Subject: Magnetic crawler for welding pipe joints

We fabricate and repair steel pipework, and our welders spend too many hours lying under fixed horizontal pipe. We want a trackless magnetic crawler that clings to the pipe and takes a MIG/MAG torch round the joint. We expect to need 150 a year for our sites and hire fleet.

The pipe is carbon steel, 168.3 to 244.5 mm outside diameter, the largest with a 6.3 mm wall. One side of each joint has at least 550 mm of clear straight pipe. The crawler must go a full turn either way at up to 900 mm/min, stay put with the power off, and not fall if it loses its grip. It may weigh 16 kg. Two people must be able to pull it off the pipe by hand, and each lifting point must take 500 N.

The torch mount must carry 2 kg, and up to 5 kg of cable and hose will hang on the crawler. Under power, the torch must move 50 mm along the pipe, weaving at up to 2 m/min, and 50 mm in height. By hand, it must lean 15 degrees each way along the travel, and 45 degrees for fillets against a flange ahead of the crawler. We weld at 300 A, 60% duty, with 1.2 mm wire at up to 12 m/min. No welding current may reach the carriage.

Power source, gas, wire spool and control box stay on the ground. The box gives 24 V, 10 A through a seven-pin plug, with 140 W meant for the drives, and must be told the crawler's clock position. Our welding lead has a 35-50 bayonet coupling; gas hose and wire conduit are 10 mm outside. Expect spatter, grinding dust and 0 to 40 °C.

The maker is a small machine builder with sheet-metal, machining, casting, moulding, gear-cutting, printing, welding, plating and electronics suppliers within reach.

---

**Staying on the pipe**

The crawler at 14 kg, a 2 kg torch and 5 kg of cable weigh 21 × 9.81 = 206 N. Halfway up the pipe's side, all of that pulls along the travel. Cable drag and the twist from the overhung torch add to it, so I allow 340 N, to be confirmed by test.

Electromagnets would let go in a power cut, so the four wheels carry permanent ring magnets between mild steel poles. Each pulls 500 N, 400 N at the least. With knurled treads at a friction of 0.37, four wheels grip 4 × 400 × 0.37 = 590 N. Driving one axle would give only 296 N, so both are driven.

The price is paid at removal. Lifting one handle tips the crawler about the far wheels: (1,000 N × 100 mm + 137 N × 56 mm) / 220 mm = 490 N on the largest pipe. That is a job for two people. The handles are 12 mm stainless bar. At 500 N each leg takes 250 N at 64 mm, which is 94 MPa in bending, under half the 205 MPa at which 304 yields.

**Turning both axles under a low belly**

The wheels are 60 mm across on a 140 mm wheelbase. The belly is arched to 4 mm above the axle line, which leaves 10 mm over a 168.3 mm pipe. The axle bosses have a 27.5 mm radius and clear any pipe by 2.5 mm.

One motor sits between the axles, 32 mm up. A direct gear pair would have to span 77 mm, and with a 22-tooth, module 1 pinion the axle gear would have a 66 mm radius, far below the treads. Two 50-tooth idlers bridge the distance to 44-tooth axle gears and turn both axles the same way.

The climb needs 340 N × 0.03 m / 2 = 5.1 N m at the pinion. The 280:1 gearhead is rated at 8 N m. At 3,000 rpm the treads run at 3,000 / 560 × 188.5 = 1,010 mm/min. The motor's spring brake holds the crawler when power goes; it sees only 5.1 / 280 = 0.02 N m.

**Working from one side of the joint**

Only one side of the joint is sure to be clear, so the torch stands 128 mm ahead of the body, and the travel motor and cross slide project to the rear. From the rearmost point to the nozzle's end at 45 degrees, with the slide fully out, is 215 + 128 + 45 + 90 = 478 mm.

**Weaving and height**

Weaving is constant work, so the cross slide has a 12 × 4 ball screw and a 42 mm stepper, rated at 150 N and 2.5 m/min. A trapezoidal screw would lock itself, but wastes more of its drive in friction, and on horizontal pipe gravity doesn't push along this axis. The case runs on two 9 mm rails with four blocks. The torch hangs 234 mm ahead of the rear pair. Taken there, the 3 kg that the height drive lifts puts 30 × 234 / 40 = 176 N on the front pair, where each block is rated at about 1,800 N.

Height does work against gravity. A ball screw would run back when the power goes, so an 8 × 2 trapezoidal screw does this job and locks itself. About 3 kg needs 30 N; the drive is rated at 100 N. Both strokes are 60 mm.

**Leaning the torch**

The whole slide swings on two lugs between brackets, 20 degrees each way. An M6 screw in an arc slot locks it, and the slot's ends stop it.

For fillets, the torch turns on a boss in the torch arm. At 45 degrees the nozzle rises 127 × (1 − cos 45°) = 37 mm, more than I want to take from the powered stroke, so the boss slides 70 mm down a slot in the arm. The nozzle swings 60 degrees outward. Inward it stops at 20, because the torch would meet the height slide's hood. For the opposite lean the crawler is set on the joint's other side, where that has room.

**300 A beside an aluminium carriage**

The welding lead goes straight into a brass clamp round the torch neck. A silicone-glass block between clamp and boss keeps the current off the carriage. I estimate 100 to 140 °C at the clamp, so the gas elbow is metal with FKM seals, its tube is PTFE, and mica insulates the nozzle holder. Phenolic laminate lasts only to about 120 °C, so the block is silicone-glass laminate. The bare clamp, with the gas elbow and conduit fitting above it, is live and hot enough to burn, so all three need an insulating cover. That is still missing: how it lets out the lead, gas tube and conduit, opens for service and keeps the elbow below its 150 °C is to be worked out.

**Getting wire to the arc**

Feeding from the ground would push thin wire through the whole length of conduit. I put the feed rolls on the carriage and leave the spool below. The wire lies 19.4 mm from the roll's axis, so 125 rpm gives 15.2 m/min. The wire makes the feed head live, so it stands on a phenolic plate behind a printed PA12 shroud, and the feed motor has an insulated shaft. The shroud covers only the lower part: the lever, the housing's top and the conduit fittings are live and bare. They need an insulating cover that opens for threading the wire, which isn't in the model yet.

**Pieces for 150 a year**

The bearing bores, gear room and threaded faces need milling whatever the blank, so casting patterns would save little at this volume. The housings, brackets and slide parts are milled from 6061-T6 and anodised. Flat lids are laser-cut from 5052 sheet, and the height hood is a sawn length of channel. Axles are turned in stainless 303, gears hobbed in 42CrMo4. The poles stay soft for the flux and are wear parts. Motors, rails, screws, bearings, magnets and contact tips are bought.

**Leads and electronics**

A drive board in the body takes the seven-pin supply, fuses each branch, drives both steppers, the feed motor, the brake and the gas valve, and reads a tilt sensor for the clock position. A bought controller under it runs the travel motor. The slide's leads leave through a split gland and loop across to it, with slack for stroke and lean. Bellows cover the cross slide at both ends; the rear one is open underneath.

**Assembly and service**

Seals, pins, axles and gears go into the body from behind, then the gear cover closes them in. The travel motor sits in its own cup and comes out with its pinion while that cover stays on. Wheels, handles and board follow, then the slide, torch and feeder. With the right cover drawn aside, the lid slides out under the slide and opens the board.

**Check against the brief**

- Pipe 168.3 to 244.5 mm: met, 10 mm under the belly on the smallest.
- Clear pipe 550 mm: met, 478 mm.
- Full turn, 900 mm/min: met, 1,010 mm/min; the controller allows one turn each way.
- Staying put without power: met by calculation; grip on rusty or painted pipe to be tested.
- Fall protection: a chain round the pipe, hooked to both handles; to be drop-tested.
- 16 kg: estimated at 14 kg without the axle levers and the covers of the torch clamp and feed head; to be weighed with them.
- Removal by two people, 500 N handles: 490 N with the torch and cables taken off, only just inside the handle's 500 N; the pull on clean pipe is to be tested. The left handle's grip has only 11 mm under the feeder's shroud, so it is held by its legs and the right one does the peeling. That has room for little more than one hand, so the second person pulls on a bar through it; to be tried. It also frees only the right axle; the left still holds with 1,000 N, so this is missed until each axle has a hand lever that forces its wheels off the pipe and lets them down clear of fingers; force, weight and room are to be worked out. The model below has neither these levers nor the covers of the torch clamp and feed head, and the crawler isn't to be released without them.
- 2 kg torch, 5 kg cable: met for the drives; the grip of the hand-set joints to be tested.
- 50 mm strokes, 2 m/min weave: met, 57 mm between the limit sensors and 2.5 m/min.
- Lean 15 and 45 degrees: met, 20 and 60 outward.
- 300 A at 60% duty: temperatures to be tested with the torch clamp's cover on, as it keeps heat in and the gas elbow is good for only 150 °C.
- Wire at 12 m/min: met, 15.2 m/min; grip on the wire to be tested.
- Carriage free of welding current: by the silicone-glass block, the phenolic plate and the insulated feed shaft; to be tested with spatter on them.
- 140 W for the drives: met at full load, 134 W, with the travel controller set to 1 A. The drives' ratings add up to 50 + 40 + 31 + 19 = 140 W, but the travel and feed motors take 3 and 2.5 A at full load, which would make 182 W in all, and a stubbed wire could then briefly take the draw past 10 A. The climb takes only 340 N × 0.015 m/s = 5 W at the treads, so 1 A is allowed for it: 24 + 60 + 31 + 19 = 134 W. Brake and valve add 12 W. With the wire stubbed the drives briefly take more, but the whole draw is 5.6 + 1 + 1.3 + 0.8 + 0.5 = 9.2 A. Whether 1 A also covers the losses in motor and gears, and starts the climb at 0 °C, is to be tested.
- Clock position: read by the tilt sensor and sent over RS-485; the buyer has still to confirm the control box's pins and protocol.
- Lead, hose and conduit: met, with matching coupling and fittings; a second hose clip comes in the box, for the gas hose from the ground.
- Dust and spatter: gaskets, bellows and a steel guard; to be tested.
- 0 to 40 °C: not shown yet; how hot the drivers get in the closed body at 40 °C is to be worked out and measured at full load.

design.py (build123d, millimetres) builds the pieces and their assembly, and ends with product, the parts list, where each made piece names the folder of its shop programs. Its other words: bodies: what moves as one, the first standing still; joins: how the copies of a body hold; joints: a tree, each at 0 in the pose drawn; after: joints that move first; holds_by: the pair that keeps a setting, or hand, or load; stops: copies that meet at the end of a range; couples: gears, screws, belts and cables; followers: pushed along until they touch; springs: their two ends; cables: drawn only; order: each copy with the way it comes from, and how far; show: about six seconds of the product at work; stands: false if it is held, hung or bolted down; mounted: what a wall, door or bench holds; planet: wheels on a carrier; slings: cloth or cord fast to two bodies; in_place: wound, tied or threaded where it sits; yearly: how many are made in a year; spec: the ratings, loads, sizes and flows of such a product; drives: what moves each axis; tools: tool points with their payload; unit: two parts of one bought reducer or screw. Part 1 of 4:

FILE: design.py
"""Magnetic crawler for orbital MIG welding of steel pipe: x along the travel, y along the pipe, z away from it."""
import math
from functools import cache

from build123d import *


# ---- Pipe, on its stand
PIPE_D, PIPE_WALL, PIPE_Z = 244.5, 6.3, 390
PIPE_FRONT, PIPE_REAR = -138, 340
CASTOR_D, CASTOR_X, CASTOR_YS = 50, 109, (322, 800)

# ---- Body: heights from the axle line, y from the front face
WHEEL_D, WHEELBASE = 60, 140
AXLE_XS = (-WHEELBASE / 2, WHEELBASE / 2)
AXLE_Z = PIPE_Z + math.sqrt(((PIPE_D + WHEEL_D) / 2) ** 2 - (WHEELBASE / 2) ** 2)
HALF, LEDGE, LENGTH = 100, 104, 140
SEAM, SPINE, RIDGE, EAVE, LID = 62, 35, 84, 74, 2
ARCH_R, ARCH_TOP, BOSS_R, BLEND = 150, 4, 27.5, 8.5  # the arch clears pipe from 150 mm
RING_R, RING_PROUD, WELL_R, WELL = 42, 2, 31.5, 25
SPLIT, GASKET, GEAR_ROOM = 102.5, 0.5, 14
GEAR_COVER, DECK = LENGTH - SPLIT - GASKET, SEAM - GASKET
WINDOW_X, WINDOW_YS, WINDOW_TOP = 38, (38, 77), 30
BAY_X, BAY_YS, BAY_FLOOR, DRIVER_Z, BOARD_POST = 80, (17, 74), 44, 16, (5, 6, 4)  # post: height, stud, tapped depth
BAY_MIDDLE, BOARD_Z = sum(BAY_YS) / 2, BAY_FLOOR + BOARD_POST[0]
NOTCH_X, NOTCH_FLOOR, NOTCH_DEPTHS, NOTCH_R = 18, 66, (13.5, 16), 4.5
LID_X, LID_YS, LID_PLAY, LID_SCALLOP = 47.5, (NOTCH_DEPTHS[0], 80), 0.2, 18  # the lid lies between the lugs, laps over both covers and clears the boot
LID_SEAL_X, LID_SEAL, LID_SEAL_ROOM = 40, 2, 1.4  # foam, squeezed 30%
VENT = (54, 50)
COVER_SCREWS = [(x, y) for x in (44, 92) for y in (8, LENGTH - 8)]
COVER_SEAT, COVER_ROOM, COVER_BEVEL, BEVEL_OUT, COVER_LUG = 4, 8, 4, 1, 30
LID_SCREWS = [(s * 43, y) for s in (-1, 1) for y in (LID_YS[0] + 4.5, LID_YS[1] - 4.5)]  # in the covers, beside the slide, where a key reaches them
GEAR_COVER_SCREWS, GEAR_COVER_SINK = [(-74, 51), (74, 51)], 12
BELLY_SCREWS = [(-16, 7.3), (16, 7.3)]  # squeeze the gasket's lower edge
BOARD_SIZE, BOARD_T = (152, 53), 1.6
BOARD_SCREWS = [(x, y) for x in (-72, -35, 35, 72) for y in (-22, 22)]
BOARD_NOTCH = (16, 9)
POWER_PLUGS, POWER_PLUG_H = {"supply": (0.5, -20.5), "driver": (2, 11), "feed": (-30, -6)}, 16.5  # JST VH, under the lid
SMALL_PLUGS, SMALL_PLUG_H = {"signals": (2, 2), "cross": (45, 12.5), "height": (45, -12.5), "valve": (70, -8.5), "encoder": (-53, -21.5),
                             "cross end 1": (55.5, 13), "cross end 2": (68, 13), "height end 1": (55.5, 5), "height end 2": (68, 5)}, 10  # JST XH
DRIVER_SCREWS, DRIVER_H, DRIVER_SOCKETS = [(-24, 0), (24, 0)], 16, [(x, 8) for x in (-12.5, 0, 12.5)]
HANDLE_D, HANDLE_Z, HANDLE_YS, HANDLE_R = 12, 44, (20, 120), 15
HANDLE_IN, HANDLE_OUT, HANDLE_RISE, HANDLE_ANGLE, HANDLE_PIN, HANDLE_HOLE = 17, 26, 22, 40, 11, 4.2
BOOT, BOOT_SEAT, BOOT_HIGH = (58, 34), 78, 14
BOOT_HOLES = {"travel": (2, 6, 6), "cross": (-5, 5, 4.5), "height": (-2, -1, 4), "valve": (6.5, -1, 3.5), "cross end 1": (-8, 0, 2), "cross end 2": (-7, -4, 2),
              "height end 1": (-2, -7.5, 2), "height end 2": (2.5, -7, 2)}  # place and diameter of each lead
GLAND, GLAND_SEAT = (-72, 27), 76
BOOT_THREAD, GLAND_THREAD, GLAND_PITCH, GLAND_STUB = 25, 12, 1.5, 8
SOCKET, SOCKET_SEAT, SOCKET_BLOCK, SOCKET_HIGH = (91, 58), 73.5, 36, 24.5
SOCKET_SCREWS = [(x, y) for x in (-12.5, 12.5) for y in (-12.5, 12.5)]  # WS20 flange socket
BLOCK_SCREWS = [(-12.5, -12.5), (-12.5, 12.5)]
SOCKET_ROOM, SOCKET_WAY, SOCKET_WAY_X = 15, 12, -3.5  # the lead's way stays inside the cover's edge
VALVE_SCREWS, VALVE_X, VALVE_PORT_Z = [(-6, 4.5), (6, 4.5)], SOCKET[0] + SOCKET_BLOCK / 2 + 10, 68
COIL_AT, COIL_H, COIL_SOCKET_X = (11, 9), 24, 9
HOSE_D, HOSE_CLIP_W, BARB_YS = 10, 8, (16, 29)  # the gas hose is pushed right over the valve's barb, and clipped on its middle

# ---- Wheels and travel gears
RIM, POLE_STEP, MAGNET_D, MAGNET_T = 8, 1, 55, 8
POLE = RIM + POLE_STEP
MAGNET_PULL = 500  # N a wheel, 400 at the least: knurled treads then grip 590 N, and the climb with torch and cables takes 340
KNURL = 0.15  # depth on the treads; the poles stay soft for the flux, and are renewed when worn
WHEEL_W = 2 * POLE + MAGNET_T
WHEEL_SCREWS = [(22.5 * math.cos(math.radians(a)), 22.5 * math.sin(math.radians(a))) for a in (60, 180, 300)]
WASHER_D, WASHER_T = 25, 3
JOURNAL, AXLE_D, AXLE_END, AXLE_THREAD = 15, 18, 1.5, (6, 15)
AXLE_BEARING, SEAL = (15, 32, 9), (18, 28, 7)  # 6002-2RS and a radial lip seal
JOURNAL_TIGHT, BEARING_FLOAT = 0.01, 0.15  # k6 front journals; the rear seats are deeper, so that the gasket can't preload the bearings
BEARING_SLIDE = 0.02  # the rear bearings slide in the gear cover and come off with it; the wheels clamp their inner rings
KEY, KEY_SUNK, KEYWAY_TO, WHEEL_KEY, GEAR_KEY = 5, 3, 9.8, 22, 10  # DIN 6885
WHEEL_KEY_YS = (WHEEL_W / 2 - RING_PROUD, LENGTH + RING_PROUD - WHEEL_W / 2)
MODULE, PINION_TEETH, IDLER_TEETH, AXLE_TEETH, GEAR_W, BACKLASH = 1, 22, 50, 44, 12, 0.05
GEAR_Y = SPLIT - GEAR_ROOM + 1
AXLE_KEYS = [(WHEEL_KEY_YS[0], WHEEL_KEY), (GEAR_Y + GEAR_W / 2, GEAR_KEY), (WHEEL_KEY_YS[1], WHEEL_KEY)]
PINION_BORE, PINION_KEY = 10, (3, 6.4)
GEAR_SPACER = LENGTH - WELL - AXLE_BEARING[2] - GEAR_Y - GEAR_W
MOTOR_Z, MOTOR_WALL, GEARHEAD_D, GEARHEAD_PILOT, GEARHEAD_RATIO = 32, 8, 42, 25, 280
GEARHEAD_SCREWS = [(x * 17.5 / math.sqrt(2), z * 17.5 / math.sqrt(2)) for x in (-1, 1) for z in (-1, 1)]
MOTOR_Y, MOTOR_PLUG = SPLIT + GASKET + MOTOR_WALL, (20, 96)
MOTOR_CUP, MOTOR_RIM, MOTOR_EAR, MOTOR_EAR_X, MOTOR_EAR_T = 48, 25, 6.5, 30, 6  # motor and pinion come out to the rear in their cup
IDLER_PIN, IDLER_PIN_IN, NEEDLE_D = (10, 28), 7.5, 14


def idler_centre():
    """Where an idler meshes with both the pinion and the right axle gear."""
    near, far = MODULE * (PINION_TEETH + IDLER_TEETH) / 2, MODULE * (IDLER_TEETH + AXLE_TEETH) / 2
    span = math.hypot(WHEELBASE / 2, MOTOR_Z)
    angle = math.acos((near**2 + span**2 - far**2) / (2 * near * span)) - math.atan2(MOTOR_Z, WHEELBASE / 2)
    return near * math.cos(angle), MOTOR_Z + near * math.sin(angle)


IDLERS = [(s * idler_centre()[0], idler_centre()[1]) for s in (-1, 1)]

# ---- Trunnion of the lead angle: heights from the pivot
PIVOT_Z, LEAD_RANGE, BRACKET_T, LUG_T, LUG_R, LUG_PLAY = 79, 20, 8, 12, 9, 0.2
FRONT_SCREWS = [(x, z) for x in (-19, 19) for z in (-44, -24)]
REAR_SCREWS, TIE_SCREWS = [(-28, -23), (28, -23)], [(-28, -6), (28, -6)]
LUG_SCREW_XS, LUG_FLANGE = (-16.5, 16.5), 8
QUADRANT_R, QUADRANT_D, QUADRANT_WASHER = 19, 6, (6.4, 12, 1.6)  # the screw that locks the lead angle
PIVOT_SCREW, PIVOT_SINK = (8, 6, 6, 11), 2.5  # ISO 7379: shoulder, its length, thread, its length

# ---- Cross slide: heights from the ball screw
SCREW_Z, CROSS_RANGE, BALL_LEAD = 134, (-15, 45), 4
BED_X, BED_BOTTOM, BED_TOP, CHANNEL_X, CHANNEL_FLOOR, CHANNEL_YS = 21, -24, 15, 15.5, -21, (19, 124)
RAIL_Z, CROSS_RAIL, CROSS_BLOCK_YS = 4, 135, (66, 106)  # MGN9
RAIL_LEDGE, SKIRT_T, SKIRT_GAP, BED_HEAD = 1.5, 4, 0.5, 13  # both rails bear on ledges milled in one set-up; a skirt closes the case under them as far as the bed reaches
CROSS_RAIL_SCREWS = [LENGTH / 2 + 20 * k for k in range(-3, 4)]
MGN9_HOLES, MGN9_THREAD, MGN12_THREAD = [(x, y) for x in (-7.5, 7.5) for y in (-5, 5)], 3, 3.5
CROSS_BLOCK_SCREWS, CROSS_BLOCK_SINK = [(y + dy, RAIL_Z + dz) for y in CROSS_BLOCK_YS for dz, dy in MGN9_HOLES if dy > 0], 2.8  # four on each side of the case
CASE_IN, CASE_WALL, CASE_BOTTOM, CASE_TOP, CASE_LID, CASE_YS = 31, 6, -12, 26, 3, (-27, 138)
CASE_X = CASE_IN + CASE_WALL
CASE_LID_SCREWS = [(s * (CASE_IN + CASE_WALL / 2), y) for s in (-1, 1) for y in (-7, 51.5, 110)]
CASE_FRONT_SCREWS = [(s * (CASE_IN + CASE_WALL / 2), z) for s in (-1, 1) for z in (-5, 11)]
BLANKING_SCREWS = [(21, 3), (28, 3), (28, 21)]  # close the tapped holes for a seam follower
NUT_Y, NUT_FLANGE, NUT_BODY, NUT_D = 77, 8, 27, 22
NUT_SCREWS = [(x * 16 * math.sin(math.radians(30)), z * 16 * math.cos(math.radians(30))) for x in (-1, 1) for z in (-1, 1)]
NUT_LID_SCREWS = [(x, NUT_Y + y) for x in (-9, 9) for y in (7, 20)]
SCREW_BEARING, SCREW_BEARING_Y = (8, 19, 6), 127
SPACER, SPACER_SINK, SPACER_SCREWS, CROSS_MOTOR, CROSS_SHAFT = 36, 17, [(0, -16), (0, 16)], 34, 20
COUPLING_Y, COUPLING_SCREWS = 6, [(3, 3), (2.5, 16)]  # each screw's shaft radius and place
MOTOR_PILOT, MOTOR_SOCKET = 22, 4  # NEMA 14 and 17
NEMA17 = [(x, z) for x in (-15.5, 15.5) for z in (-15.5, 15.5)]
END_Y, END_T, BELLOWS_X, BELLOWS_TOP, FOLD, FOLDS = LENGTH + SPACER + CROSS_MOTOR, 2, 39, 31, 5, 12
BULKHEAD_T, BULKHEAD_SCREWS, BULKHEAD_VENT = 1, [(-8, -18), (8, -18)], 8  # closes the bed's front end
FRONT_FOLD, FRONT_FOLDS = 7, 6  # the bellows that fills the case ahead of the bulkhead
BUMPER, BUMPER_Z = (8, 5), -14.5
SENSOR_H, SENSOR_EYE, SENSOR_TAIL, TRIP = 7, 11, 3.5, 1.5  # a limit sensor looks sideways, so far from its screw, and trips so far before the stop
CROSS_SENSOR_X, CROSS_SENSOR_YS = 18.3, (NUT_Y - CROSS_RANGE[1] + TRIP + SENSOR_EYE, NUT_Y + NUT_BODY - CROSS_RANGE[0] - TRIP + SENSOR_EYE)
CLIP_BORE, CLIP_T, CLIP_REACH = 4.5, 1, 6.5
BED_CLIP_YS, SPACER_CLIP, PLATE_CLIP, LID_CLIP = (80, 100), (6, 10), (32, -14), CASE_LID_SCREWS[3]

# ---- Height slide: x from the lead screw; the fixed parts' heights from the ball screw, the moving parts' from the block
HEAD_X, LIFT_Z, HEIGHT_RANGE, LIFT_LEAD = -12, 73, (-5, 55), 2
PLATE_T, TONGUE, SHELF_Z, SHELF_T = 8, -94, 16, 8
PLATE_Y, RAIL_SUNK, RAIL_PLAY = CASE_YS[0] - PLATE_T, 1, 0.2  # the rail lies in a groove, against its left wall
LIFT_RAIL_Y = PLATE_Y + RAIL_SUNK
LIFT_RAIL, LIFT_BLOCK, LIFT_BLOCK_STEEL, LIFT_BLOCK_H, LIFT_SCREW_Y = 99, 35, 21.7, 13, -57  # MGN12C: a steel body between plastic end caps
LIFT_RAIL_SCREWS = [SHELF_Z - 12.5 - 25 * k for k in range(4)]
LIFT_BLOCK_SCREWS, LIFT_BLOCK_SINK = [(x, z) for x in (-10, 10) for z in (-7.5, 7.5)], 7.2
LIFT_NUT_SCREWS = [(s * 8 / math.sqrt(2), s * 8 / math.sqrt(2)) for s in (-1, 1)]
NEMA14 = [(x, y) for x in (-13, 13) for y in (-13, 13)]
SHELF_SCREW_XS, SHELF_PIN_XS, SHELF_PIN, LIFT_MOTOR = (-12, 12), (-5.5, 5.5), (3, 14), 26
BUFFER_D, BUFFER_L = 10, 11  # the lower stop, just clear of the rail's end
BUFFER_Z = LIFT_Z + HEIGHT_RANGE[0] - LIFT_BLOCK / 2 - BUFFER_D / 2 - SCREW_Z
LIFT_SENSOR_X, LIFT_SENSOR_ZS = 17, [LIFT_Z - SCREW_Z + end + s * (LIFT_BLOCK_STEEL / 2 - TRIP - SENSOR_EYE) for end, s in zip(HEIGHT_RANGE, (-1, 1))]
HOOD, HOOD_WALL, HOOD_Y, HOOD_ZS = (60, 40), 4, -80, (-33, 82)
SHIELD_T, SHIELD_FLOOR, SHIELD_W, SHIELD_H, SHIELD_ROOM, SHIELD_SCREW_XS = 1, (50, 44), 28, 78, 2.5, (-10, 10)  # spatter guard inside the hood
SHIELD_Y = HOOD_Y + HOOD_WALL + (SHIELD_ROOM - SHIELD_T) / 2
BAR_SCREWS = [(-19, 12), (19, 12)]
BAR_T, BAR_XS, BAR_ZS, BAR_SLOT = 8, (-32, 36), (5, 39), 8
ARM_T, ARM_W, ARM_ZS, ARM_SCREW_ZS, ARM_SLOT, ARM_END = 8, 28, (-31, 63), (13, 32), 8, 4

# ---- Torch: heights from the pivot of the work angle
TORCH_Y, WORK_Z, WORK_RANGE = -128, 124, (-20, 60)  # further inward the torch meets the hood: for that lean the crawler is set on the seam's other side
BOSS_D, BOSS_L, SPIGOT, TENON, TENON_L, BOSS_THREAD, BOSS_GROOVE, SLIT = 22, 12, 14, 3, 16, (6, 13.5), (12.2, 4), 1.5
BOSS_DROP = ARM_ZS[1] - ARM_ZS[0] - 2 * ARM_END - TENON_L  # down the arm's slot: brings the leaning torch back to the work
INSULATOR_T, INSULATOR_R, INSULATOR_ZS, PINCH_Z, PINCH_SINK = 14, 14, (-23, 27), 8.8, 3
PINCH_NUT, PINCH_POCKET = (5, 8, 4.7), (8.2, 10, 5)  # thread, across flats, height; width, length, depth
BOSS_X = HEAD_X + BAR_XS[0]
INSULATOR_X = BOSS_X + BOSS_L
WORK_PIN, WORK_PIN_IN, WORK_PIN_R, WORK_PIN_ANGLE = (4, 14), 11, 10.5, -30
CLAMP_XS, CLAMP_YS, CLAMP_ZS, CLAMP_SCREW_YS, CLAMP_PINCH_X = (-18, 22), (-26, 13), (-22, -11), (-8, 8), 14
CLAMP_Z, LEAD_Y, LEAD_PIN, LEAD_FLAT, LEAD_BOOT = sum(CLAMP_ZS) / 2, -17, 10, 4, 14
NECK, TORCH_TOP, GAS_Z, COLLAR_Z, HOLDER_ZS, NECK_END, STEM_END, NOZZLE_END = 14, 5, -3, -45, (-73, -54), -52, -90, -127
HOLDER_D, SLEEVE_D, SLEEVE_PLAY, HOLDER_SCREW_Z, ELBOW_X = 23, 17, 0.3, -56.5, 17
MICA_RING, MICA_WASHER = (10.1, 17, 6.5), (10.1, 14.5, 1.5)  # bore, outside, length; good for 700 C
WEB_BORE, WEB_T, HOLDER_THREAD = 12, 2, 9  # the nozzle holder's web, clamped between ring and washer, and the depth of its thread
WEB_Z = NECK_END - MICA_RING[2] - WEB_T
STEM, STEM_FLANGE, STEM_THREAD, STEM_IN, STEM_FLATS = 8.5, (13, 2), (10, 1), 8, (7, 6)  # of the tip holder; flats: across and long
FLANGE_Z = WEB_Z - MICA_WASHER[2] - STEM_FLANGE[1]
STEM_THREAD_ZS = (NECK_END + STEM_IN, NECK_END - 2)
GAS_BORE, GAS_HOLE, GAS_HOLE_Z = 5, 3.5, -77
NECK_THREADS, TIP_SEAT = (6.5, 10), 8  # tapped depths: the neck's top and foot, and for the tip
NIPPLE_THREAD, TIP_THREAD, LINER, CERAMIC = 6, 6, (1.8, 3.2), (10, 12, 30)
NOZZLE_THREAD, NOZZLE_SPIGOT, NOZZLE_RELIEF, NOZZLE_BORES, NOZZLE_BARREL = (16, 1), 7, (14.6, 2), (12.2, 10), 20
NOZZLE_ROOM = HOLDER_ZS[0] - FLANGE_Z + CERAMIC[2] + 0.2
CONDUIT_D, CONDUIT_FLOOR, CONDUIT_THREAD, CONDUIT_THREAD_ZS, CONDUIT_NUT, CONDUIT_NUT_ZS = 10, 4, (14, 1), (3, 12), 16, (6.5, 16.5)  # compression fitting, from its seat
COLLET_D, COLLET_ZS, COLLET_BITE = 11.6, (9.5, 13, 15), 0.25  # its collet: nose, shoulder and tail
PLUG_AT, PLUG_ANGLE = (172, TORCH_Y + LEAD_Y, 47), 22
COUPLING_AT, COUPLING_ANGLE = (84, -112, 145), 50

# ---- Wire feeder: y and heights from the feed roll
FEED_Y, FEED_Z, ROLL_D, ROLL_W, WIRE_X = 50, 118, 40, 10, -158
WIRE_Z, FEED_MOTOR_Z = ROLL_D / 2 - 0.6, 42
POST_T, POST_R, STANDOFF, STANDOFF_D, FEED_PLATE_T, HOUSING_T, FEED_PILOT = 8, 28, 24, 12, 12, 24, 20
FEED_PLATE_X = -HALF - POST_T - STANDOFF
HOUSING_X = FEED_PLATE_X - FEED_PLATE_T
POST_SCREWS = [(y, z) for y in (-14, 14) for z in (-79, -63)]
FEED_MOTOR_SCREWS = [(21 * math.cos(math.radians(a)), 21 * math.sin(math.radians(a))) for a in (90, 210, 330)]
HOUSING_Y, HOUSING_ZS, HOUSING_BACK = 38, (-27, 34), 8
HOUSING_SCREWS = [(y, z) for y in (-31, 31) for z in (-20, 6)]
GUIDE, GUIDE_NOSE, GUIDE_FUNNEL = (1.6, 4, 4.8), 11, 3.2  # wire guides, up to the rolls on both sides: bore, seat, head
GUIDE_L = HOUSING_Y - NIPPLE_THREAD - GUIDE_NOSE - 0.1
SHROUD_T, SHROUD_GAP, SHROUD_TOPS, SHROUD_SCREW_YS = 2.5, 0.3, (-15, 12), (-22, 0)
FEED_BEARING, PRESSURE_BEARING = (10, 19, 5), (6, 19, 6)
PRESSURE_Z = (ROLL_D + PRESSURE_BEARING[1]) / 2
LEVER_W, LEVER_ZS, LEVER_PIVOT, LEVER_NOSE, LEVER_HEEL, LEVER_OPEN = 11.6, (35, 43), (27, 40.5), -33, 9, 110
SWING_PIVOT, SWING_D, SWING_PIN, SWING_SLOT, SWING_SILL = (-27, 29.5), 7, (3, 20), 7.4, (6, 1.5)  # sill: ahead of the pin and under it
SWING_OPEN = math.degrees(math.atan2(SWING_SILL[1], SWING_SILL[0]) + math.acos(SWING_D / 2 / math.hypot(*SWING_SILL)))
SPRING = (2, 12, 15, 17.5)  # wire, outside, fitted, free: 145 N with the wire in, 290 N between the rolls
SEAT_D, SEAT_T, SEAT_RANGE, KNOB_D, KNOB_THREAD = 13, 1.5, (-1, 1.5), 25, (5, 12)
SEAT_Z = LEVER_ZS[1] - SWING_PIVOT[1]  # along the swing bolt
KNOB_Z = SEAT_Z + SEAT_T + SPRING[2]
SWING_THREAD_ZS = (KNOB_Z - 4, KNOB_Z + 9)
LEVER_SCREW = (6, 12, 5, 8)  # shoulder screw
STAY_ENDS = [(-HALF - POST_T / 2, -20), (FEED_PLATE_X - FEED_PLATE_T / 2, -45)]
FEED_SHAFT_END, FEED_MOTOR_END = -HALF - WIRE_X + ROLL_W / 2 - 0.5, POST_R + 88

# ---- Safety chain
CHAIN_WIRE, CHAIN_PITCH, CHAIN_WIDTH, CHAIN_R, CHAIN_XS, CHAIN_TAIL = 2.2, 20, 9.5, 130, (-124, 113), 4

# ---- Fasteners
TIGHT, SEAT_TIGHT = 0.03, 0.02  # reamed under a dowel, bored under a bearing
PITCH = {3: 0.5, 4: 0.7, 5: 0.8, 6: 1, 8: 1.25}
CLEARANCE = {3: 3.4, 4: 4.5, 5: 5.5, 6: 6.6}
COUNTERBORE = {3: 6.5, 4: 8, 5: 9.5}
CAP_HEAD = {3: 5.5, 4: 7, 5: 8.5, 6: 10}
HEX_KEY = {3: 2.5, 4: 3, 5: 4, 6: 5}
SCREWS = {
    "Wheel screw": "ISO4762 M4x20", "Axle screw": "ISO7380 M6x16", "Gearhead screw": "ISO4762 M4x10", "Pinion screw": "ISO7380 M4x10", "Motor screw": "ISO4762 M5x16",
    "Gear cover screw": "ISO4762 M5x35", "Belly screw": "ISO4762 M4x45", "Handle screw": "ISO4762 M4x25", "Driver screw": "ISO4762 M3x8", "Board screw": "ISO4762 M3x5",
    "Cover screw": "ISO4762 M4x12", "Lid screw": "ISO7380 M3x8", "Block screw": "ISO4762 M4x10", "Clip screw": "ISO7380 M3x10", "Blanking screw": "ISO7380 M3x8",
    "Socket screw": "ISO4762 M3x8", "Valve screw": "ISO4762 M3x25", "Front bracket screw": "ISO4762 M4x12", "Rear bracket screw": "ISO4762 M5x16",
    "Tie screw": "ISO4762 M5x55", "Quadrant screw": "ISO4762 M6x20", "Lug screw": "ISO4762 M4x16", "Cross rail screw": "ISO4762 M3x8", "Cross block screw": "ISO4762 M3x6",
    "Ball nut screw": "ISO4762 M4x16", "Spacer screw": "ISO4762 M3x25", "Cross motor screw": "ISO4762 M3x45", "Case lid screw": "ISO7380 M3x8",
    "Case front screw": "ISO4762 M3x12", "Sensor screw": "ISO4762 M3x12", "Height rail screw": "ISO4762 M3x8", "Shelf screw": "ISO4762 M4x16",
    "Height motor screw": "ISO4762 M3x8", "Height block screw": "ISO4762 M3x25", "Height nut screw": "ISO4762 M3x8", "Guard screw": "ISO7380 M3x8",
    "Bar screw": "ISO4762 M4x16", "Arm screw": "ISO4762 M4x16", "Boss screw": "ISO4762 M6x20", "Pinch screw": "ISO4762 M5x25",
    "Clamp screw": "ISO4762 M4x16", "Torch screw": "ISO4762 M4x16", "Lead end screw": "ISO4026 M6x16", "Holder screw": "ISO4026 M3x3", "Post screw": "ISO4762 M5x16",
    "Feed motor screw": "ISO4762 M5x45", "Housing screw": "ISO4762 M4x25", "Shroud screw": "ISO7380 M3x10", "Stay screw": "ISO4762 M3x8", "Coupling screw": "ISO4026 M3x5",
    "Bulkhead screw": "ISO7380 M3x8",
}

LEFT, RIGHT, FRONT, BACK, DOWN, UP = (-1, 0, 0), (1, 0, 0), (0, -1, 0), (0, 1, 0), (0, 0, -1), (0, 0, 1)
ABOVE, BELOW = (Align.CENTER, Align.CENTER, Align.MIN), (Align.CENTER, Align.CENTER, Align.MAX)
CUT = Mode.SUBTRACT


# ---- Sketches and features
def front(y):
    return Plane.XZ.offset(-y)


def side(x):
    return Plane.YZ.offset(x)


def level(z):
    return Plane.XY.offset(z)


def seat(point, way, x_dir=None):
    """A place whose z looks along way."""
    return Plane(point, x_dir=x_dir or (BACK if way[0] else RIGHT), z_dir=way).location


def on(way, points):
    return Locations(*[seat(p, way) for p in points])


def polar(r, angle):
    return r * math.cos(math.radians(angle)), r * math.sin(math.radians(angle))


def rectangle(plane, us, vs, r=0):
    with BuildSketch(plane) as sketch:
        with Locations((sum(us) / 2, sum(vs) / 2)):
            Rectangle(abs(us[1] - us[0]), abs(vs[1] - vs[0]))
        if r:
            fillet(sketch.vertices(), r)
    return sketch.sketch


def polygon(plane, corners):
    """A corner with a third number is rounded by it."""
    with BuildSketch(plane) as sketch:
        Polygon(*[c[:2] for c in corners], align=None)
        for u, v, r in (c for c in corners if len(c) == 3):
            fillet(sketch.vertices().sort_by_distance((u, v, 0))[0], r)
    return sketch.sketch


def block(xs, ys, zs, mode=Mode.ADD):
    extrude(rectangle(level(zs[0]), xs, ys), zs[1] - zs[0], UP, mode=mode)


def turned(*corners, mode=Mode.ADD):
    """Revolves (radius, z) corners about z."""
    revolve(polygon(Plane.XZ, corners), Axis.Z, mode=mode)


def hole(d, depth, lead=0):
    Cylinder(d / 2, depth, align=BELOW, mode=CUT)
    if lead:
        Cone(d / 2, d / 2 + lead, lead, align=BELOW, mode=CUT)


def tapped(d, depth, pitch=None):
    """A blind thread, drilled three pitches deeper."""
    pitch = pitch or PITCH[d]
    hole(d, depth)
    hole(d - pitch, depth + 3 * pitch)


def counterbored(d, depth, sink):
    hole(CLEARANCE[d], depth)
    hole(COUNTERBORE[d], sink)


def keyway(width, to, length):
    block((0, to), (-width / 2, width / 2), (0, length), CUT)


def sleeve(bore, outside, length, lead=0.3):
    """A ring on z = 0 with its bore chamfered at both ends."""
    a, b = bore / 2, outside / 2
    turned((a + lead, 0), (b, 0), (b, length), (a + lead, length), (a, length - lead), (a, lead))


# ---- Body
def hull(y):
    """The housing's section: arched belly, two bearing bosses, ledges, and the spine between the covers."""
    x = WHEELBASE / 2
    touch = polar(BOSS_R, -math.degrees(math.acos(BOSS_R / (LEDGE - x))))
    half = [(SPINE, RIDGE), (SPINE, DECK), (HALF, DECK), (HALF, 0), (x, 0), (x, -BOSS_R / 2)]
    ledge = [(x, 0), (x + touch[0], touch[1]), (LEDGE, 0), (LEDGE, math.sqrt(RING_R**2 - (LEDGE - x) ** 2)), (HALF, math.sqrt(RING_R**2 - (HALF - x) ** 2))]
    with BuildSketch(front(y)) as sketch:
        Polygon(*[(-u, v) for u, v in half], *half[::-1], align=None)
        with Locations((0, ARCH_TOP - ARCH_R)):
            Circle(ARCH_R, mode=CUT)
        with Locations((-x, 0), (x, 0)):
            Circle(BOSS_R)
        Polygon(*ledge, align=None)
        Polygon(*[(-u, v) for u, v in ledge[::-1]], align=None)
        for corner in ((x - BOSS_R, 0), ledge[-1]):
            fillet([sketch.vertices().sort_by_distance((s * corner[0], corner[1], 0))[0] for s in (-1, 1)], BLEND)
    return sketch.sketch


def wheel_rings(y):
    """The raised rings round the wheel wells."""
    with BuildSketch(front(y)) as sketch:
        with Locations(*[(x, 0) for x in AXLE_XS]):
            Circle(RING_R)
        add(Plane.XZ.to_local_coords(hull(0)), mode=Mode.INTERSECT)
    return sketch.sketch


def gear_room(y):
    with BuildSketch(front(y)) as sketch:
        for centres, teeth, gap in (([(x, 0) for x in AXLE_XS], AXLE_TEETH, 2), (IDLERS, IDLER_TEETH, 2), ([(0, MOTOR_Z)], PINION_TEETH, 4)):
            with Locations(*centres):
                Circle(MODULE * teeth / 2 + gap)
        fillet([v for v in sketch.vertices() if abs(v.X) < WHEELBASE / 2 and not any(abs(v.Y - z) < 0.01 for z in (MOTOR_Z, IDLERS[0][1], 0))], 3.5)
    return sketch.sketch


def well_and_bearing(y, way, fit, spare=0):
    """Wheel wells and bearing seats, from the ring face at y that looks along way."""
    with on(way, [(x, y, 0) for x in AXLE_XS]):
        hole(2 * WELL_R, RING_PROUD + WELL)
        hole(26, RING_PROUD + WINDOW_YS[0])
    with on(way, [(x, y - way[1] * (RING_PROUD + WELL), 0) for x in AXLE_XS]):
        hole(AXLE_BEARING[1] + fit, AXLE_BEARING[2] + spare, 0.5)


def handle_sockets(y):
    for s in (-1, 1):
        with on((s, 0, 0), [(s * HALF, y, HANDLE_Z)]):
            hole(HANDLE_D + 0.2, HANDLE_IN + 0.5, 0.5)
        with on(UP, [(s * (HALF - HANDLE_PIN), y, DECK)]):
            counterbored(4, DECK - HANDLE_Z, 4.5)
            tapped(4, 31)


def make_body():
    floor = SPLIT - GEAR_ROOM
    with BuildPart() as body:
        extrude(hull(0), SPLIT, BACK)
        extrude(wheel_rings(0), RING_PROUD, FRONT)
        well_and_bearing(-RING_PROUD, FRONT, -SEAT_TIGHT)
        for s in (-1, 1):  # the axles lie open between their bosses
            extrude(rectangle(level(WINDOW_TOP), (s * WINDOW_X, s * (LEDGE + 20)), WINDOW_YS, BLEND), WINDOW_TOP + BOSS_R, DOWN, mode=CUT)
        # Bay for the board, with room for its leads and for the travel driver under it
        extrude(rectangle(level(BAY_FLOOR), (-BAY_X, BAY_X), BAY_YS, BLEND), RIDGE, UP, mode=CUT)
        extrude(rectangle(level(DRIVER_Z), (-31, 31), BAY_YS, BLEND), BAY_FLOOR - DRIVER_Z, UP, mode=CUT)
        block((-LID_SEAL_X, LID_SEAL_X), (LID_YS[0] - NOTCH_R, LID_YS[1]), (RIDGE - LID - LID_SEAL_ROOM, RIDGE), CUT)
        extrude(rectangle(level(NOTCH_FLOOR), (-NOTCH_X, NOTCH_X), (-10, NOTCH_DEPTHS[0]), NOTCH_R), RIDGE, UP, mode=CUT)
        extrude(gear_room(floor), GEAR_ROOM, BACK, mode=CUT)
        with on(BACK, [(x, floor, 0) for x in AXLE_XS]):
            hole(SEAL[1], SEAL[2], 0.5)
            hole(AXLE_D + 2, floor - WINDOW_YS[1])
        with on(BACK, [(x, floor, z) for x, z in IDLERS]):
            hole(IDLER_PIN[0] - TIGHT, IDLER_PIN_IN + 1.5, 0.3)
        with on(BACK, [(0, floor, MOTOR_Z)]):
            hole(16, 4)
        with on(BACK, [(x, SPLIT, z) for x, z in GEAR_COVER_SCREWS] + [(x, SPLIT, PIVOT_Z + z) for x, z in TIE_SCREWS]):
            tapped(5, 12)
        with on(BACK, [(x, SPLIT, z) for x, z in BELLY_SCREWS]):
            tapped(4, 10)
        with on(FRONT, [(x, 0, PIVOT_Z + z) for x, z in FRONT_SCREWS]):
            tapped(4, 10)
        with on(FRONT, [(VENT[0], 0, VENT[1])]):
            tapped(5, 8)
            hole(5 - PITCH[5], BAY_YS[0])
        with on(UP, [(s * x, y, DECK) for x, y in COVER_SCREWS for s in (-1, 1) if y < SPLIT]):
            tapped(4, 10)
        with on(UP, [(x, BAY_MIDDLE + y, BAY_FLOOR) for x, y in BOARD_SCREWS]):
            tapped(3, 8)
        with on(UP, [(x, BAY_MIDDLE + y, DRIVER_Z) for x, y in DRIVER_SCREWS]):
            tapped(3, 7)
        with on(LEFT, [(-HALF, FEED_Y + y, FEED_Z + z) for y, z in POST_SCREWS]):
            tapped(5, 10)
        handle_sockets(HANDLE_YS[0])
    return body.part


def make_gasket():
    with BuildPart() as gasket:
        extrude(hull(0), GASKET, BACK)
        extrude(gear_room(0), GASKET, BACK, mode=CUT)
        with on(FRONT, [(x, 0, z) for x, z in GEAR_COVER_SCREWS] + [(x, 0, PIVOT_Z + z) for x, z in TIE_SCREWS]):
            hole(CLEARANCE[5], GASKET)
        with on(FRONT, [(x, 0, z) for x, z in BELLY_SCREWS]):
            hole(CLEARANCE[4], GASKET)
    return gasket.part


def make_gear_cover():
    start = SPLIT + GASKET
    with BuildPart() as cover:
        extrude(hull(0), GEAR_COVER, BACK)
        extrude(wheel_rings(GEAR_COVER), RING_PROUD, BACK)
        well_and_bearing(GEAR_COVER + RING_PROUD, BACK, BEARING_SLIDE, BEARING_FLOAT)
        extrude(rectangle(level(NOTCH_FLOOR), (-NOTCH_X, NOTCH_X), (GEAR_COVER - NOTCH_DEPTHS[1], GEAR_COVER + 10), NOTCH_R), RIDGE, UP, mode=CUT)
        with on(BACK, [(0, GEAR_COVER, MOTOR_Z)]):
            hole(MOTOR_CUP, GEAR_COVER, 0.5)
        with on(BACK, [(s * MOTOR_EAR_X, GEAR_COVER, MOTOR_Z) for s in (-1, 1)]):
            tapped(5, 12)
        with on(FRONT, [(x, 0, z) for x, z in IDLERS]):
            hole(IDLER_PIN[0] + TIGHT, 8, 0.5)
        with on(BACK, [(x, GEAR_COVER, z) for x, z in GEAR_COVER_SCREWS]):
            counterbored(5, GEAR_COVER, GEAR_COVER_SINK)
        with on(BACK, [(x, GEAR_COVER, PIVOT_Z + z) for x, z in TIE_SCREWS]):
            hole(CLEARANCE[5], GEAR_COVER)
        with on(BACK, [(x, GEAR_COVER, z) for x, z in BELLY_SCREWS]):
            hole(CLEARANCE[4], GEAR_COVER)
        with on(BACK, [(x, GEAR_COVER, PIVOT_Z + z) for x, z in REAR_SCREWS]):
            tapped(5, 10)
        with on(UP, [(s * x, y - start, DECK) for x, y in COVER_SCREWS for s in (-1, 1) if y > SPLIT]):
            tapped(4, 10)
        handle_sockets(HANDLE_YS[1] - start)
    return cover.part


def make_motor_cup():
    """Carries the travel motor in the gear cover's bore; z runs back from the gear room."""
    r, slant = MOTOR_CUP / 2 - 0.02, math.degrees(math.acos((MOTOR_RIM - MOTOR_EAR) / MOTOR_EAR_X))
    (a, b), (c, d) = polar(MOTOR_RIM, slant), polar(MOTOR_EAR, slant)
    half, ears = [(a, -b), (MOTOR_EAR_X + c, -d), (MOTOR_EAR_X + c, d), (a, b)], [(s * MOTOR_EAR_X, 0) for s in (-1, 1)]
    with BuildPart() as cup:
        Cylinder(r, GEAR_COVER, align=ABOVE)
        with BuildSketch(level(GEAR_COVER)):
            Circle(MOTOR_RIM)
            Polygon(*half, *[(-x, -y) for x, y in half], align=None)
            with Locations(*ears):
                Circle(MOTOR_EAR)
                Circle(CLEARANCE[5] / 2, mode=CUT)
        extrude(amount=MOTOR_EAR_T)
        with on(UP, [(0, 0, GEAR_COVER + MOTOR_EAR_T)]):
            hole(GEARHEAD_D + 1, GEAR_COVER + MOTOR_EAR_T - MOTOR_WALL, 0.5)
        with on(UP, [(0, 0, MOTOR_WALL)]):
            hole(GEARHEAD_PILOT, MOTOR_WALL, 0.3)
        with on(DOWN, [(x, y, 0) for x, y in GEARHEAD_SCREWS]):
            counterbored(4, MOTOR_WALL, 4.5)
    return cup.part


def make_cover_gasket():
    """The right one; the left is the same, turned over."""
    with BuildPart() as gasket:
        block((SPINE, HALF), (0, LENGTH), (0, GASKET))
        extrude(rectangle(level(0), (0, BAY_X), BAY_YS, BLEND), GASKET, UP, mode=CUT)
        with on(UP, [(x, y, GASKET) for x, y in COVER_SCREWS]):
            hole(CLEARANCE[4], GASKET)
    return gasket.part


COVER_SLOPE = math.degrees(math.atan2(RIDGE - EAVE, HALF - SPINE))


def eave(s):
    """The slope of the cover on side s, from its outer front corner; x runs back along the edge."""
    return Plane((s * HALF, 0, EAVE - SEAM), x_dir=BACK, z_dir=(s * math.sin(math.radians(COVER_SLOPE)), 0, math.cos(math.radians(COVER_SLOPE))))


def cover_shell(s, sloped):
    """A cover on side s, from the seam up. Its outer edge is bevelled as far as the rear lug."""
    extrude(polygon(front(0), [(s * SPINE, 0), (s * HALF, 0), (s * HALF, (EAVE if sloped else RIDGE) - SEAM), (s * SPINE, RIDGE - SEAM)]), LENGTH, BACK)
    if sloped:
        out, sunk = -s * BEVEL_OUT, COVER_BEVEL + BEVEL_OUT
        with Locations(eave(s).location * Pos(LENGTH - COVER_LUG, out, -sunk)):
            Cone(0, sunk + 1, sunk + 1, align=ABOVE, mode=CUT)
        vee = [(out + u, abs(u) - sunk) for u in (0, sunk + 1, -sunk - 1)]
        extrude(polygon(Plane(eave(s).origin, x_dir=eave(s).y_dir, z_dir=BACK), vee), LENGTH - COVER_LUG, BACK, mode=CUT)
    extrude(rectangle(level(0), (s * (SPINE + 4), s * (HALF - 4)), (BAY_YS[0], LENGTH - BAY_YS[0]), 6.5), COVER_ROOM, UP, mode=CUT)
    block((0, s * (SPINE + 12)), BAY_YS, (0, COVER_ROOM), CUT)  # the leads cross over the board here
    for out, depth in ((LID_X + 5, LID), (LID_SEAL_X + LID_PLAY, LID + LID_SEAL_ROOM)):  # seats of the lid and of its seal
        extrude(rectangle(level(RIDGE - SEAM), (0, s * out), LID_YS, 4.2), depth, DOWN, mode=CUT)
    with on(UP, [(x, y, RIDGE - LID - SEAM) for x, y in LID_SCREWS if s * x > 0]):
        tapped(3, 7.5)
    with on(UP, [(s * x, y, RIDGE - SEAM) for x, y in COVER_SCREWS]):
        counterbored(4, RIDGE - SEAM, RIDGE - SEAM - COVER_SEAT)


def make_right_cover(sloped=True):
    x, y = SOCKET
    reach = SOCKET_BLOCK / 2 + 0.2
    with BuildPart() as cover:
        cover_shell(1, sloped)
        extrude(rectangle(level(SOCKET_SEAT - SEAM), (x - reach, HALF + 20), (y - reach, y + reach), 4.2), RIDGE - SOCKET_SEAT, UP, mode=CUT)
        with on(UP, [(x + SOCKET_WAY_X, y, SOCKET_SEAT - SEAM)]):
            hole(SOCKET_WAY, SOCKET_SEAT - SEAM)
        with on(UP, [(x + dx, y + dy, SOCKET_SEAT - SEAM) for dx, dy in BLOCK_SCREWS]):
            hole(CLEARANCE[4], SOCKET_SEAT - SEAM)
        with on(UP, [(*BOOT, RIDGE - SEAM)]):
            hole(BOOT_THREAD + 5, RIDGE - BOOT_SEAT)
            hole(BOOT_THREAD, RIDGE - SEAM)
    return cover.part


def make_left_cover(sloped=True):
    with BuildPart() as cover:
        cover_shell(-1, sloped)
        with on(UP, [(*GLAND, RIDGE - SEAM)]):
            hole(20, RIDGE - GLAND_SEAT)
            hole(GLAND_THREAD, RIDGE - SEAM)
    return cover.part


def lid_plan(half):
    return rectangle(level(0), (-half, half), (LID_YS[0] + LID_PLAY, LID_YS[1] - LID_PLAY), 4)


def make_lid():
    """Comes off with the slide in place: the right cover is drawn from under its edge and lifted, which lays open the fuses; the lid then slides out to the right, off the stepper drivers and plugs."""
    with BuildPart() as lid:
        extrude(lid_plan(LID_X), LID, UP)
        with on(UP, [(*BOOT, LID)]):
            hole(2 * LID_SCALLOP, LID)
        with on(UP, [(x, y, LID) for x, y in LID_SCREWS]):
            hole(CLEARANCE[3], LID)
    return lid.part


def make_lid_seal():
    with BuildPart() as seal:  # closed-cell, stuck under the lid
        extrude(lid_plan(LID_SEAL_X), LID_SEAL, UP)
        extrude(rectangle(level(0), (2 - SPINE, SPINE - 2), (BAY_YS[0] + 2, BAY_YS[1] - 1), 4), LID_SEAL, UP, mode=CUT)
    return seal.part


def make_socket_block():
    half = SOCKET_BLOCK / 2
    with BuildPart() as part:
        extrude(rectangle(level(0), (-half, half), (-half, half), 4), SOCKET_HIGH, UP)
        with on(UP, [(0, 0, SOCKET_HIGH)]):
            hole(20, SOCKET_ROOM, 0.5)
        with on(UP, [(SOCKET_WAY_X, 0, SOCKET_HIGH)]):
            hole(SOCKET_WAY, SOCKET_HIGH)
        with on(UP, [(x, y, SOCKET_HIGH) for x, y in SOCKET_SCREWS]):
            tapped(3, 7)
        with on(DOWN, [(x, y, 0) for x, y in BLOCK_SCREWS]):
            tapped(4, 8)
        with on(RIGHT, [(half, y, z) for y, z in VALVE_SCREWS]):
            tapped(3, 6.5)
    return part.part


def make_handle():
    """Origin between the legs, on the body's end face. A pull of 490 N on one handle peels that axle off the pipe."""
    span = (HANDLE_YS[1] - HANDLE_YS[0]) / 2
    knee = HANDLE_OUT + HANDLE_R * math.tan(math.radians(HANDLE_ANGLE / 2))
    out, rise = polar(knee - HANDLE_OUT + HANDLE_RISE + HANDLE_R, HANDLE_ANGLE)
    leg = [(-HANDLE_IN, 0), (knee, 0), (knee + out, rise)]
    with BuildPart() as handle:
        with BuildLine() as path:
            FilletPolyline(*[(x, -span, z) for x, z in leg], *[(x, span, z) for x, z in leg[::-1]], radius=HANDLE_R)
        with BuildSketch(Plane((-HANDLE_IN, -span, 0), z_dir=RIGHT)):
            Circle(HANDLE_D / 2)
        sweep(path=path.wire())
        with on(UP, [(-HANDLE_PIN, y, HANDLE_D / 2) for y in (-span, span)]):
            hole(HANDLE_HOLE, HANDLE_D)
    return handle.part


def make_drive_board():
    length, width = BOARD_SIZE
    with BuildPart() as board:
        extrude(rectangle(level(0), (-length / 2, length / 2), (-width / 2, width / 2), 4), BOARD_T, UP)
        extrude(rectangle(level(0), (-BOARD_NOTCH[0] / 2, BOARD_NOTCH[0] / 2), (width / 2 - BOARD_NOTCH[1], width), 2), BOARD_T, UP, mode=CUT)
        with on(UP, [(x, y, BOARD_T) for x, y in BOARD_SCREWS]):
            hole(3.2, BOARD_T)
    return board.part


# ---- Wheels and travel gears
def pole_disc():
    """A pole's outer face is z = 0; its step centres the guard ring, and its tread is knurled."""
    r, bore = WHEEL_D / 2, JOURNAL / 2
    turned((bore + 0.5, 0), (r - 0.5, 0), (r, 0.5), (r, RIM), (MAGNET_D / 2, RIM), (MAGNET_D / 2, POLE), (bore + 0.5, POLE), (bore, POLE - 0.5), (bore, 0.5))
    keyway(KEY, KEYWAY_TO, POLE)


def make_outer_pole():
    with BuildPart() as pole:
        pole_disc()
        with on(DOWN, [(x, y, 0) for x, y in WHEEL_SCREWS]):
            counterbored(4, POLE, 4.2)
    return pole.part


def make_inner_pole():
    with BuildPart() as pole:
        pole_disc()
        with on(DOWN, [(x, y, 0) for x, y in WHEEL_SCREWS]):
            hole(4, POLE)
    return pole.part


def make_guard_ring():
    with BuildPart() as ring:
        sleeve(MAGNET_D + 0.1, WHEEL_D - 1, WHEEL_W - 2 * RIM - 0.1)
    return ring.part


def make_wheel_washer():
    with BuildPart() as washer:
        turned((CLEARANCE[6] / 2, 0), (WASHER_D / 2, 0), (WASHER_D / 2, WASHER_T - 1), (WASHER_D / 2 - 1, WASHER_T), (CLEARANCE[6] / 2, WASHER_T))
    return washer.part


def make_axle():
    """z is the body's y. The wheels and the rear bearing slip on, the front bearing is pressed on."""
    r, slide, slip, thick = (JOURNAL + JOURNAL_TIGHT) / 2, (JOURNAL - BEARING_SLIDE) / 2, JOURNAL / 2 - 0.02, AXLE_D / 2
    first, last, shoulder = -AXLE_END, LENGTH + AXLE_END, WELL + AXLE_BEARING[2]
    with BuildPart() as axle:
        turned((0, first), (slip - 0.5, first), (slip, first + 0.5), (slip, WELL - 0.5), (r, WELL), (r, shoulder), (thick - 0.5, shoulder), (thick, shoulder + 1),
               (thick, GEAR_Y), (r, GEAR_Y), (r, GEAR_Y + GEAR_W), (slide, GEAR_Y + GEAR_W + 0.5), (slide, LENGTH - WELL), (slip, LENGTH - WELL + 0.5),
               (slip, last - 0.5), (slip - 0.5, last), (0, last))
        for z, length in AXLE_KEYS:
            with BuildSketch(side(JOURNAL / 2 - KEY_SUNK)):
                with Locations((0, z)):
                    SlotOverall(length, KEY, rotation=90)
            extrude(amount=KEY, mode=CUT)
        for z, way in ((first, DOWN), (last, UP)):
            with on(way, [(0, 0, z)]):
                tapped(*AXLE_THREAD)
    return axle.part


def toothed(teeth):
    """An involute spur gear's section, 20 degrees, with a tooth on x."""
    pitch = MODULE * teeth / 2
    base, tip, root = pitch * math.cos(math.radians(20)), pitch + MODULE, pitch - 1.25 * MODULE
    involute = lambda r: math.degrees(math.tan(math.acos(base / r)) - math.acos(base / r))
    half = lambda r: math.degrees((math.pi * MODULE / 2 - BACKLASH) / 2 / pitch) + involute(pitch) - involute(max(r, base))
    foot = root + 0.3 * MODULE
    flank = [(root, half(foot) + math.degrees(0.2 * MODULE / root))] + [(r, half(r)) for r in (foot + (tip - foot) * k / 6 for k in range(7))]
    with BuildSketch() as sketch:
        with BuildLine():
            for a in (360 * k / teeth for k in range(teeth)):
                Spline(*[polar(r, a - w) for r, w in flank])
                RadiusArc(polar(tip, a - half(tip)), polar(tip, a + half(tip)), -tip)
                Spline(*[polar(r, a + w) for r, w in flank])
                RadiusArc(polar(root, a + flank[0][1]), polar(root, a + 360 / teeth - flank[0][1]), -root)
        make_face()
    return sketch.sketch


def gear(teeth, bore):
    extrude(toothed(teeth), GEAR_W, UP)
    for z, way in ((0, DOWN), (GEAR_W, UP)):
        with on(way, [(0, 0, z)]):
            hole(bore, GEAR_W, 0.3)


def make_axle_gear():
    with BuildPart() as wheel:
        gear(AXLE_TEETH, JOURNAL + TIGHT)
        keyway(KEY, KEYWAY_TO, GEAR_W)
    return wheel.part


def make_idler():
    with BuildPart() as wheel:  # takes an HK1012 needle bearing
        gear(IDLER_TEETH, NEEDLE_D - SEAT_TIGHT)
    return wheel.part


def make_pinion():
    with BuildPart() as wheel:
        gear(PINION_TEETH, PINION_BORE)
        keyway(*PINION_KEY, GEAR_W)
    return wheel.part

def make_gear_spacer():
    with BuildPart() as spacer:
        sleeve(JOURNAL + 0.1, 20, GEAR_SPACER)
    return spacer.part


def meshed(centre, teeth, mate_centre, mate_teeth, mate_angle):
    """The angle, nearest to upright, at which a gear's teeth fall into its mate's gaps."""
    line = math.degrees(math.atan2(centre[1] - mate_centre[1], centre[0] - mate_centre[0]))
    angle = line + 180 + 180 / teeth + (line - mate_angle) * mate_teeth / teeth
    return 90 + (angle - 90 + 180 / teeth) % (360 / teeth) - 180 / teeth


IDLER_ANGLES = [meshed(c, IDLER_TEETH, (0, MOTOR_Z), PINION_TEETH, 90) for c in IDLERS]
AXLE_ANGLES = [meshed((x, 0), AXLE_TEETH, c, IDLER_TEETH, a) for x, c, a in zip(AXLE_XS, IDLERS, IDLER_ANGLES)]


# ---- Trunnion
def pivot_hole(y, way):
    """For a shoulder screw, from the bracket's outer face."""
    with on(way, [(0, y, 0)]):
        hole(15, PIVOT_SINK)
    with on(way, [(0, y - way[1] * PIVOT_SINK, 0)]):
        hole(PIVOT_SCREW[0], BRACKET_T, 0.3)


def make_front_bracket():
    with BuildPart() as bracket:
        extrude(polygon(front(0), [(-26, -51, 2), (26, -51, 2), (26, -19, 4), (0, 26, 12), (-26, -19, 4)]), BRACKET_T, FRONT)
        pivot_hole(-BRACKET_T, FRONT)
        with on(FRONT, [(x, -BRACKET_T, z) for x, z in FRONT_SCREWS]):
            counterbored(4, BRACKET_T, 4.2)
    return bracket.part


def make_rear_bracket():
    """A quadrant: the screw in its slot locks the lead angle, and the slot's ends stop it."""
    width = CLEARANCE[QUADRANT_D]
    swing = LEAD_RANGE - math.degrees((width - QUADRANT_D) / 2 / QUADRANT_R)
    with BuildPart() as bracket:
        extrude(polygon(front(0), [(-SPINE, -30, 2), (SPINE, -30, 2), (SPINE, 4, 4), (14, 27, 8), (-14, 27, 8), (-SPINE, 4, 4)]), BRACKET_T, BACK)
        with BuildSketch(front(0)):
            with Locations((0, MOTOR_Z - PIVOT_Z)):
                Circle(MOTOR_RIM + 1)
            SlotArc(Edge.make_circle(QUADRANT_R, start_angle=90 - swing, end_angle=90 + swing), width)
        extrude(amount=BRACKET_T, dir=BACK, mode=CUT)
        pivot_hole(BRACKET_T, BACK)
        with on(FRONT, [(x, 0, z) for x, z in REAR_SCREWS + TIE_SCREWS]):
            hole(CLEARANCE[5], BRACKET_T)
    return bracket.part


def make_lug():
    """Hangs under the bed and swings in the spine's notch. Both are alike; the rear one takes the quadrant screw."""
    top = SCREW_Z + BED_BOTTOM - PIVOT_Z
    under = top - LUG_FLANGE
    half = [(LUG_R, 0), (LUG_R, under, 3.5), (BED_X, under), (BED_X, top)]
    with BuildPart() as lug:
        extrude(polygon(front(0), half + [(-c[0], *c[1:]) for c in half[::-1]]), LUG_T, BACK)
        with on(BACK, [(0, 0, 0)]):
            Cylinder(LUG_R, LUG_T, align=ABOVE)
        with on(UP, [(x, LUG_T / 2, top) for x in LUG_SCREW_XS]):
            hole(CLEARANCE[4], LUG_FLANGE)
        with on(FRONT, [(0, 0, 0)]):
            hole(PIVOT_SCREW[2], LUG_T)
        with on(FRONT, [(0, 0, QUADRANT_R)]):
            hole(QUADRANT_D, LUG_T)
    return lug.part


# ---- Cross slide
def make_bed():
    with BuildPart() as bed:
        block((-BED_X, BED_X), (0, LENGTH), (BED_BOTTOM, BED_TOP))
        block((-BED_X - RAIL_LEDGE, BED_X + RAIL_LEDGE), (0, LENGTH), (CASE_BOTTOM, RAIL_Z - 9 / 2))
        block((SKIRT_GAP - CASE_IN, CASE_IN - SKIRT_GAP), (0, LENGTH), (CASE_BOTTOM, CASE_BOTTOM + SKIRT_T))
        block((-BED_HEAD, BED_HEAD), (CHANNEL_YS[1] + 3, LENGTH), (BED_TOP, BED_X))
        extrude(rectangle(level(CHANNEL_FLOOR), (-CHANNEL_X, CHANNEL_X), CHANNEL_YS, 5.5), 50, UP, mode=CUT)
        block((-CHANNEL_X, CHANNEL_X), (0, CHANNEL_YS[0] + 6), (-9, BED_TOP), CUT)  # the screw is laid in over this sill
        with on(BACK, [(0, LENGTH, 0)]):
            hole(SCREW_BEARING[1] - SEAT_TIGHT, LENGTH - SCREW_BEARING_Y, 0.5)
            hole(15, LENGTH - CHANNEL_YS[1])
        with on(BACK, [(x, LENGTH, z) for x, z in SPACER_SCREWS]):
            tapped(3, 8)
        with on(FRONT, [(x, 0, z) for x, z in BULKHEAD_SCREWS]):
            tapped(3, 8.5)
        with on(DOWN, [(x, y, BED_BOTTOM) for x in LUG_SCREW_XS for y in (LUG_PLAY + LUG_T / 2, LENGTH - LUG_T / 2)]):
            tapped(4, 9.5)
        for s in (-1, 1):
            with on((s, 0, 0), [(s * BED_X, y, RAIL_Z) for y in CROSS_RAIL_SCREWS]):
                tapped(3, 6.5)
        with on(UP, [(CROSS_SENSOR_X, y, BED_TOP) for y in CROSS_SENSOR_YS]):
            tapped(3, 6.5)
        with on(UP, [(CROSS_SENSOR_X, y, BED_TOP) for y in BED_CLIP_YS]):
            tapped(3, 10)
    return bed.part


def make_bulkhead():
    """Fills the case's section at the bed's front face, ahead of the screw and both rails. The front bellows breathes through its hole."""
    wide = CASE_IN - SKIRT_GAP
    half = [(BED_X, BED_BOTTOM, 2), (BED_X, CASE_BOTTOM, 1), (wide, CASE_BOTTOM, 1), (wide, CASE_TOP - SKIRT_GAP, 1)]
    with BuildPart() as plate:
        extrude(polygon(front(0), half + [(-c[0], *c[1:]) for c in half[::-1]]), BULKHEAD_T, FRONT)
        with on(BACK, [(0, 0, (CASE_BOTTOM + CASE_TOP) / 2)]):
            hole(BULKHEAD_VENT, BULKHEAD_T)
        with on(BACK, [(x, 0, z) for x, z in BULKHEAD_SCREWS]):
            hole(CLEARANCE[3], BULKHEAD_T)
    return plate.part


def make_motor_spacer():
    """Its spigot holds the screw's bearings in the bed; the far face is NEMA 17."""
    with BuildPart() as spacer:
        extrude(rectangle(front(0), (-BED_X, BED_X), (-BED_X, BED_X), 3), SPACER, BACK)
        with on(FRONT, [(0, 0, 0)]):
            Cylinder(SCREW_BEARING[1] / 2 - 0.05, LENGTH - SCREW_BEARING_Y - 2 * SCREW_BEARING[2], align=ABOVE)
        with on(BACK, [(0, SPACER, 0)]):
            hole(MOTOR_PILOT, SPACER - 2, 0.5)
            hole(16.5, SPACER + 1)
        with on(BACK, [(x, SPACER, z) for x, z in SPACER_SCREWS]):
            counterbored(3, SPACER, SPACER_SINK)
        with on(BACK, [(x, SPACER, z) for x, z in NEMA17]):
            tapped(3, 10.5)
        with on(RIGHT, [(BED_X, COUPLING_Y + y, 0) for _, y in COUPLING_SCREWS]):  # for the coupling's screws
            hole(6, BED_X)
        with on(RIGHT, [(BED_X, *SPACER_CLIP)]):
            tapped(3, 10)
    return spacer.part


def make_nut_bracket():
    """Its square corners trip the limit sensors. It finds its place under the lid with the slide run back to the bearings, and is then tightened."""
    with BuildPart() as bracket:
        block((-14.5, 14.5), (0, NUT_BODY), (-19, CASE_TOP))
        with on(FRONT, [(0, 0, 0)]):
            hole(NUT_D, NUT_BODY, 0.5)
        with on(FRONT, [(x, 0, z) for x, z in NUT_SCREWS]):
            tapped(4, 10)
        with on(UP, [(x, y - NUT_Y, CASE_TOP) for x, y in NUT_LID_SCREWS]):
            tapped(3, 6.5)
    return bracket.part


def case_side(s):
    block(sorted((0, s * CASE_WALL)), CASE_YS, (CASE_BOTTOM, CASE_TOP))
    with on((s, 0, 0), [(s * CASE_WALL, y, z) for y, z in CROSS_BLOCK_SCREWS]):
        counterbored(3, CASE_WALL, CROSS_BLOCK_SINK)
    with on(UP, [(s * CASE_WALL / 2, y, CASE_TOP) for x, y in CASE_LID_SCREWS if x > 0]):
        tapped(3, 7)
    with on(FRONT, [(s * CASE_WALL / 2, CASE_YS[0], z) for x, z in CASE_FRONT_SCREWS if x > 0]):
        tapped(3, 9)


def make_right_side():
    with BuildPart() as plate:
        case_side(1)
    return plate.part


def make_left_side():
    with BuildPart() as plate:
        case_side(-1)
    return plate.part


def make_case_lid():
    with BuildPart() as lid:
        block((-CASE_X, CASE_X), CASE_YS, (0, CASE_LID))
        with on(UP, [(x, y, CASE_LID) for x, y in NUT_LID_SCREWS]):
            hole(CLEARANCE[3], CASE_LID)
        with BuildSketch():  # open to the edge, where a hole would leave too thin a web
            for x, y in CASE_LID_SCREWS:
                with Locations((x + math.copysign(3, x), y)):
                    SlotOverall(6 + CLEARANCE[3], CLEARANCE[3])
        extrude(amount=CASE_LID, mode=CUT)
    return lid.part
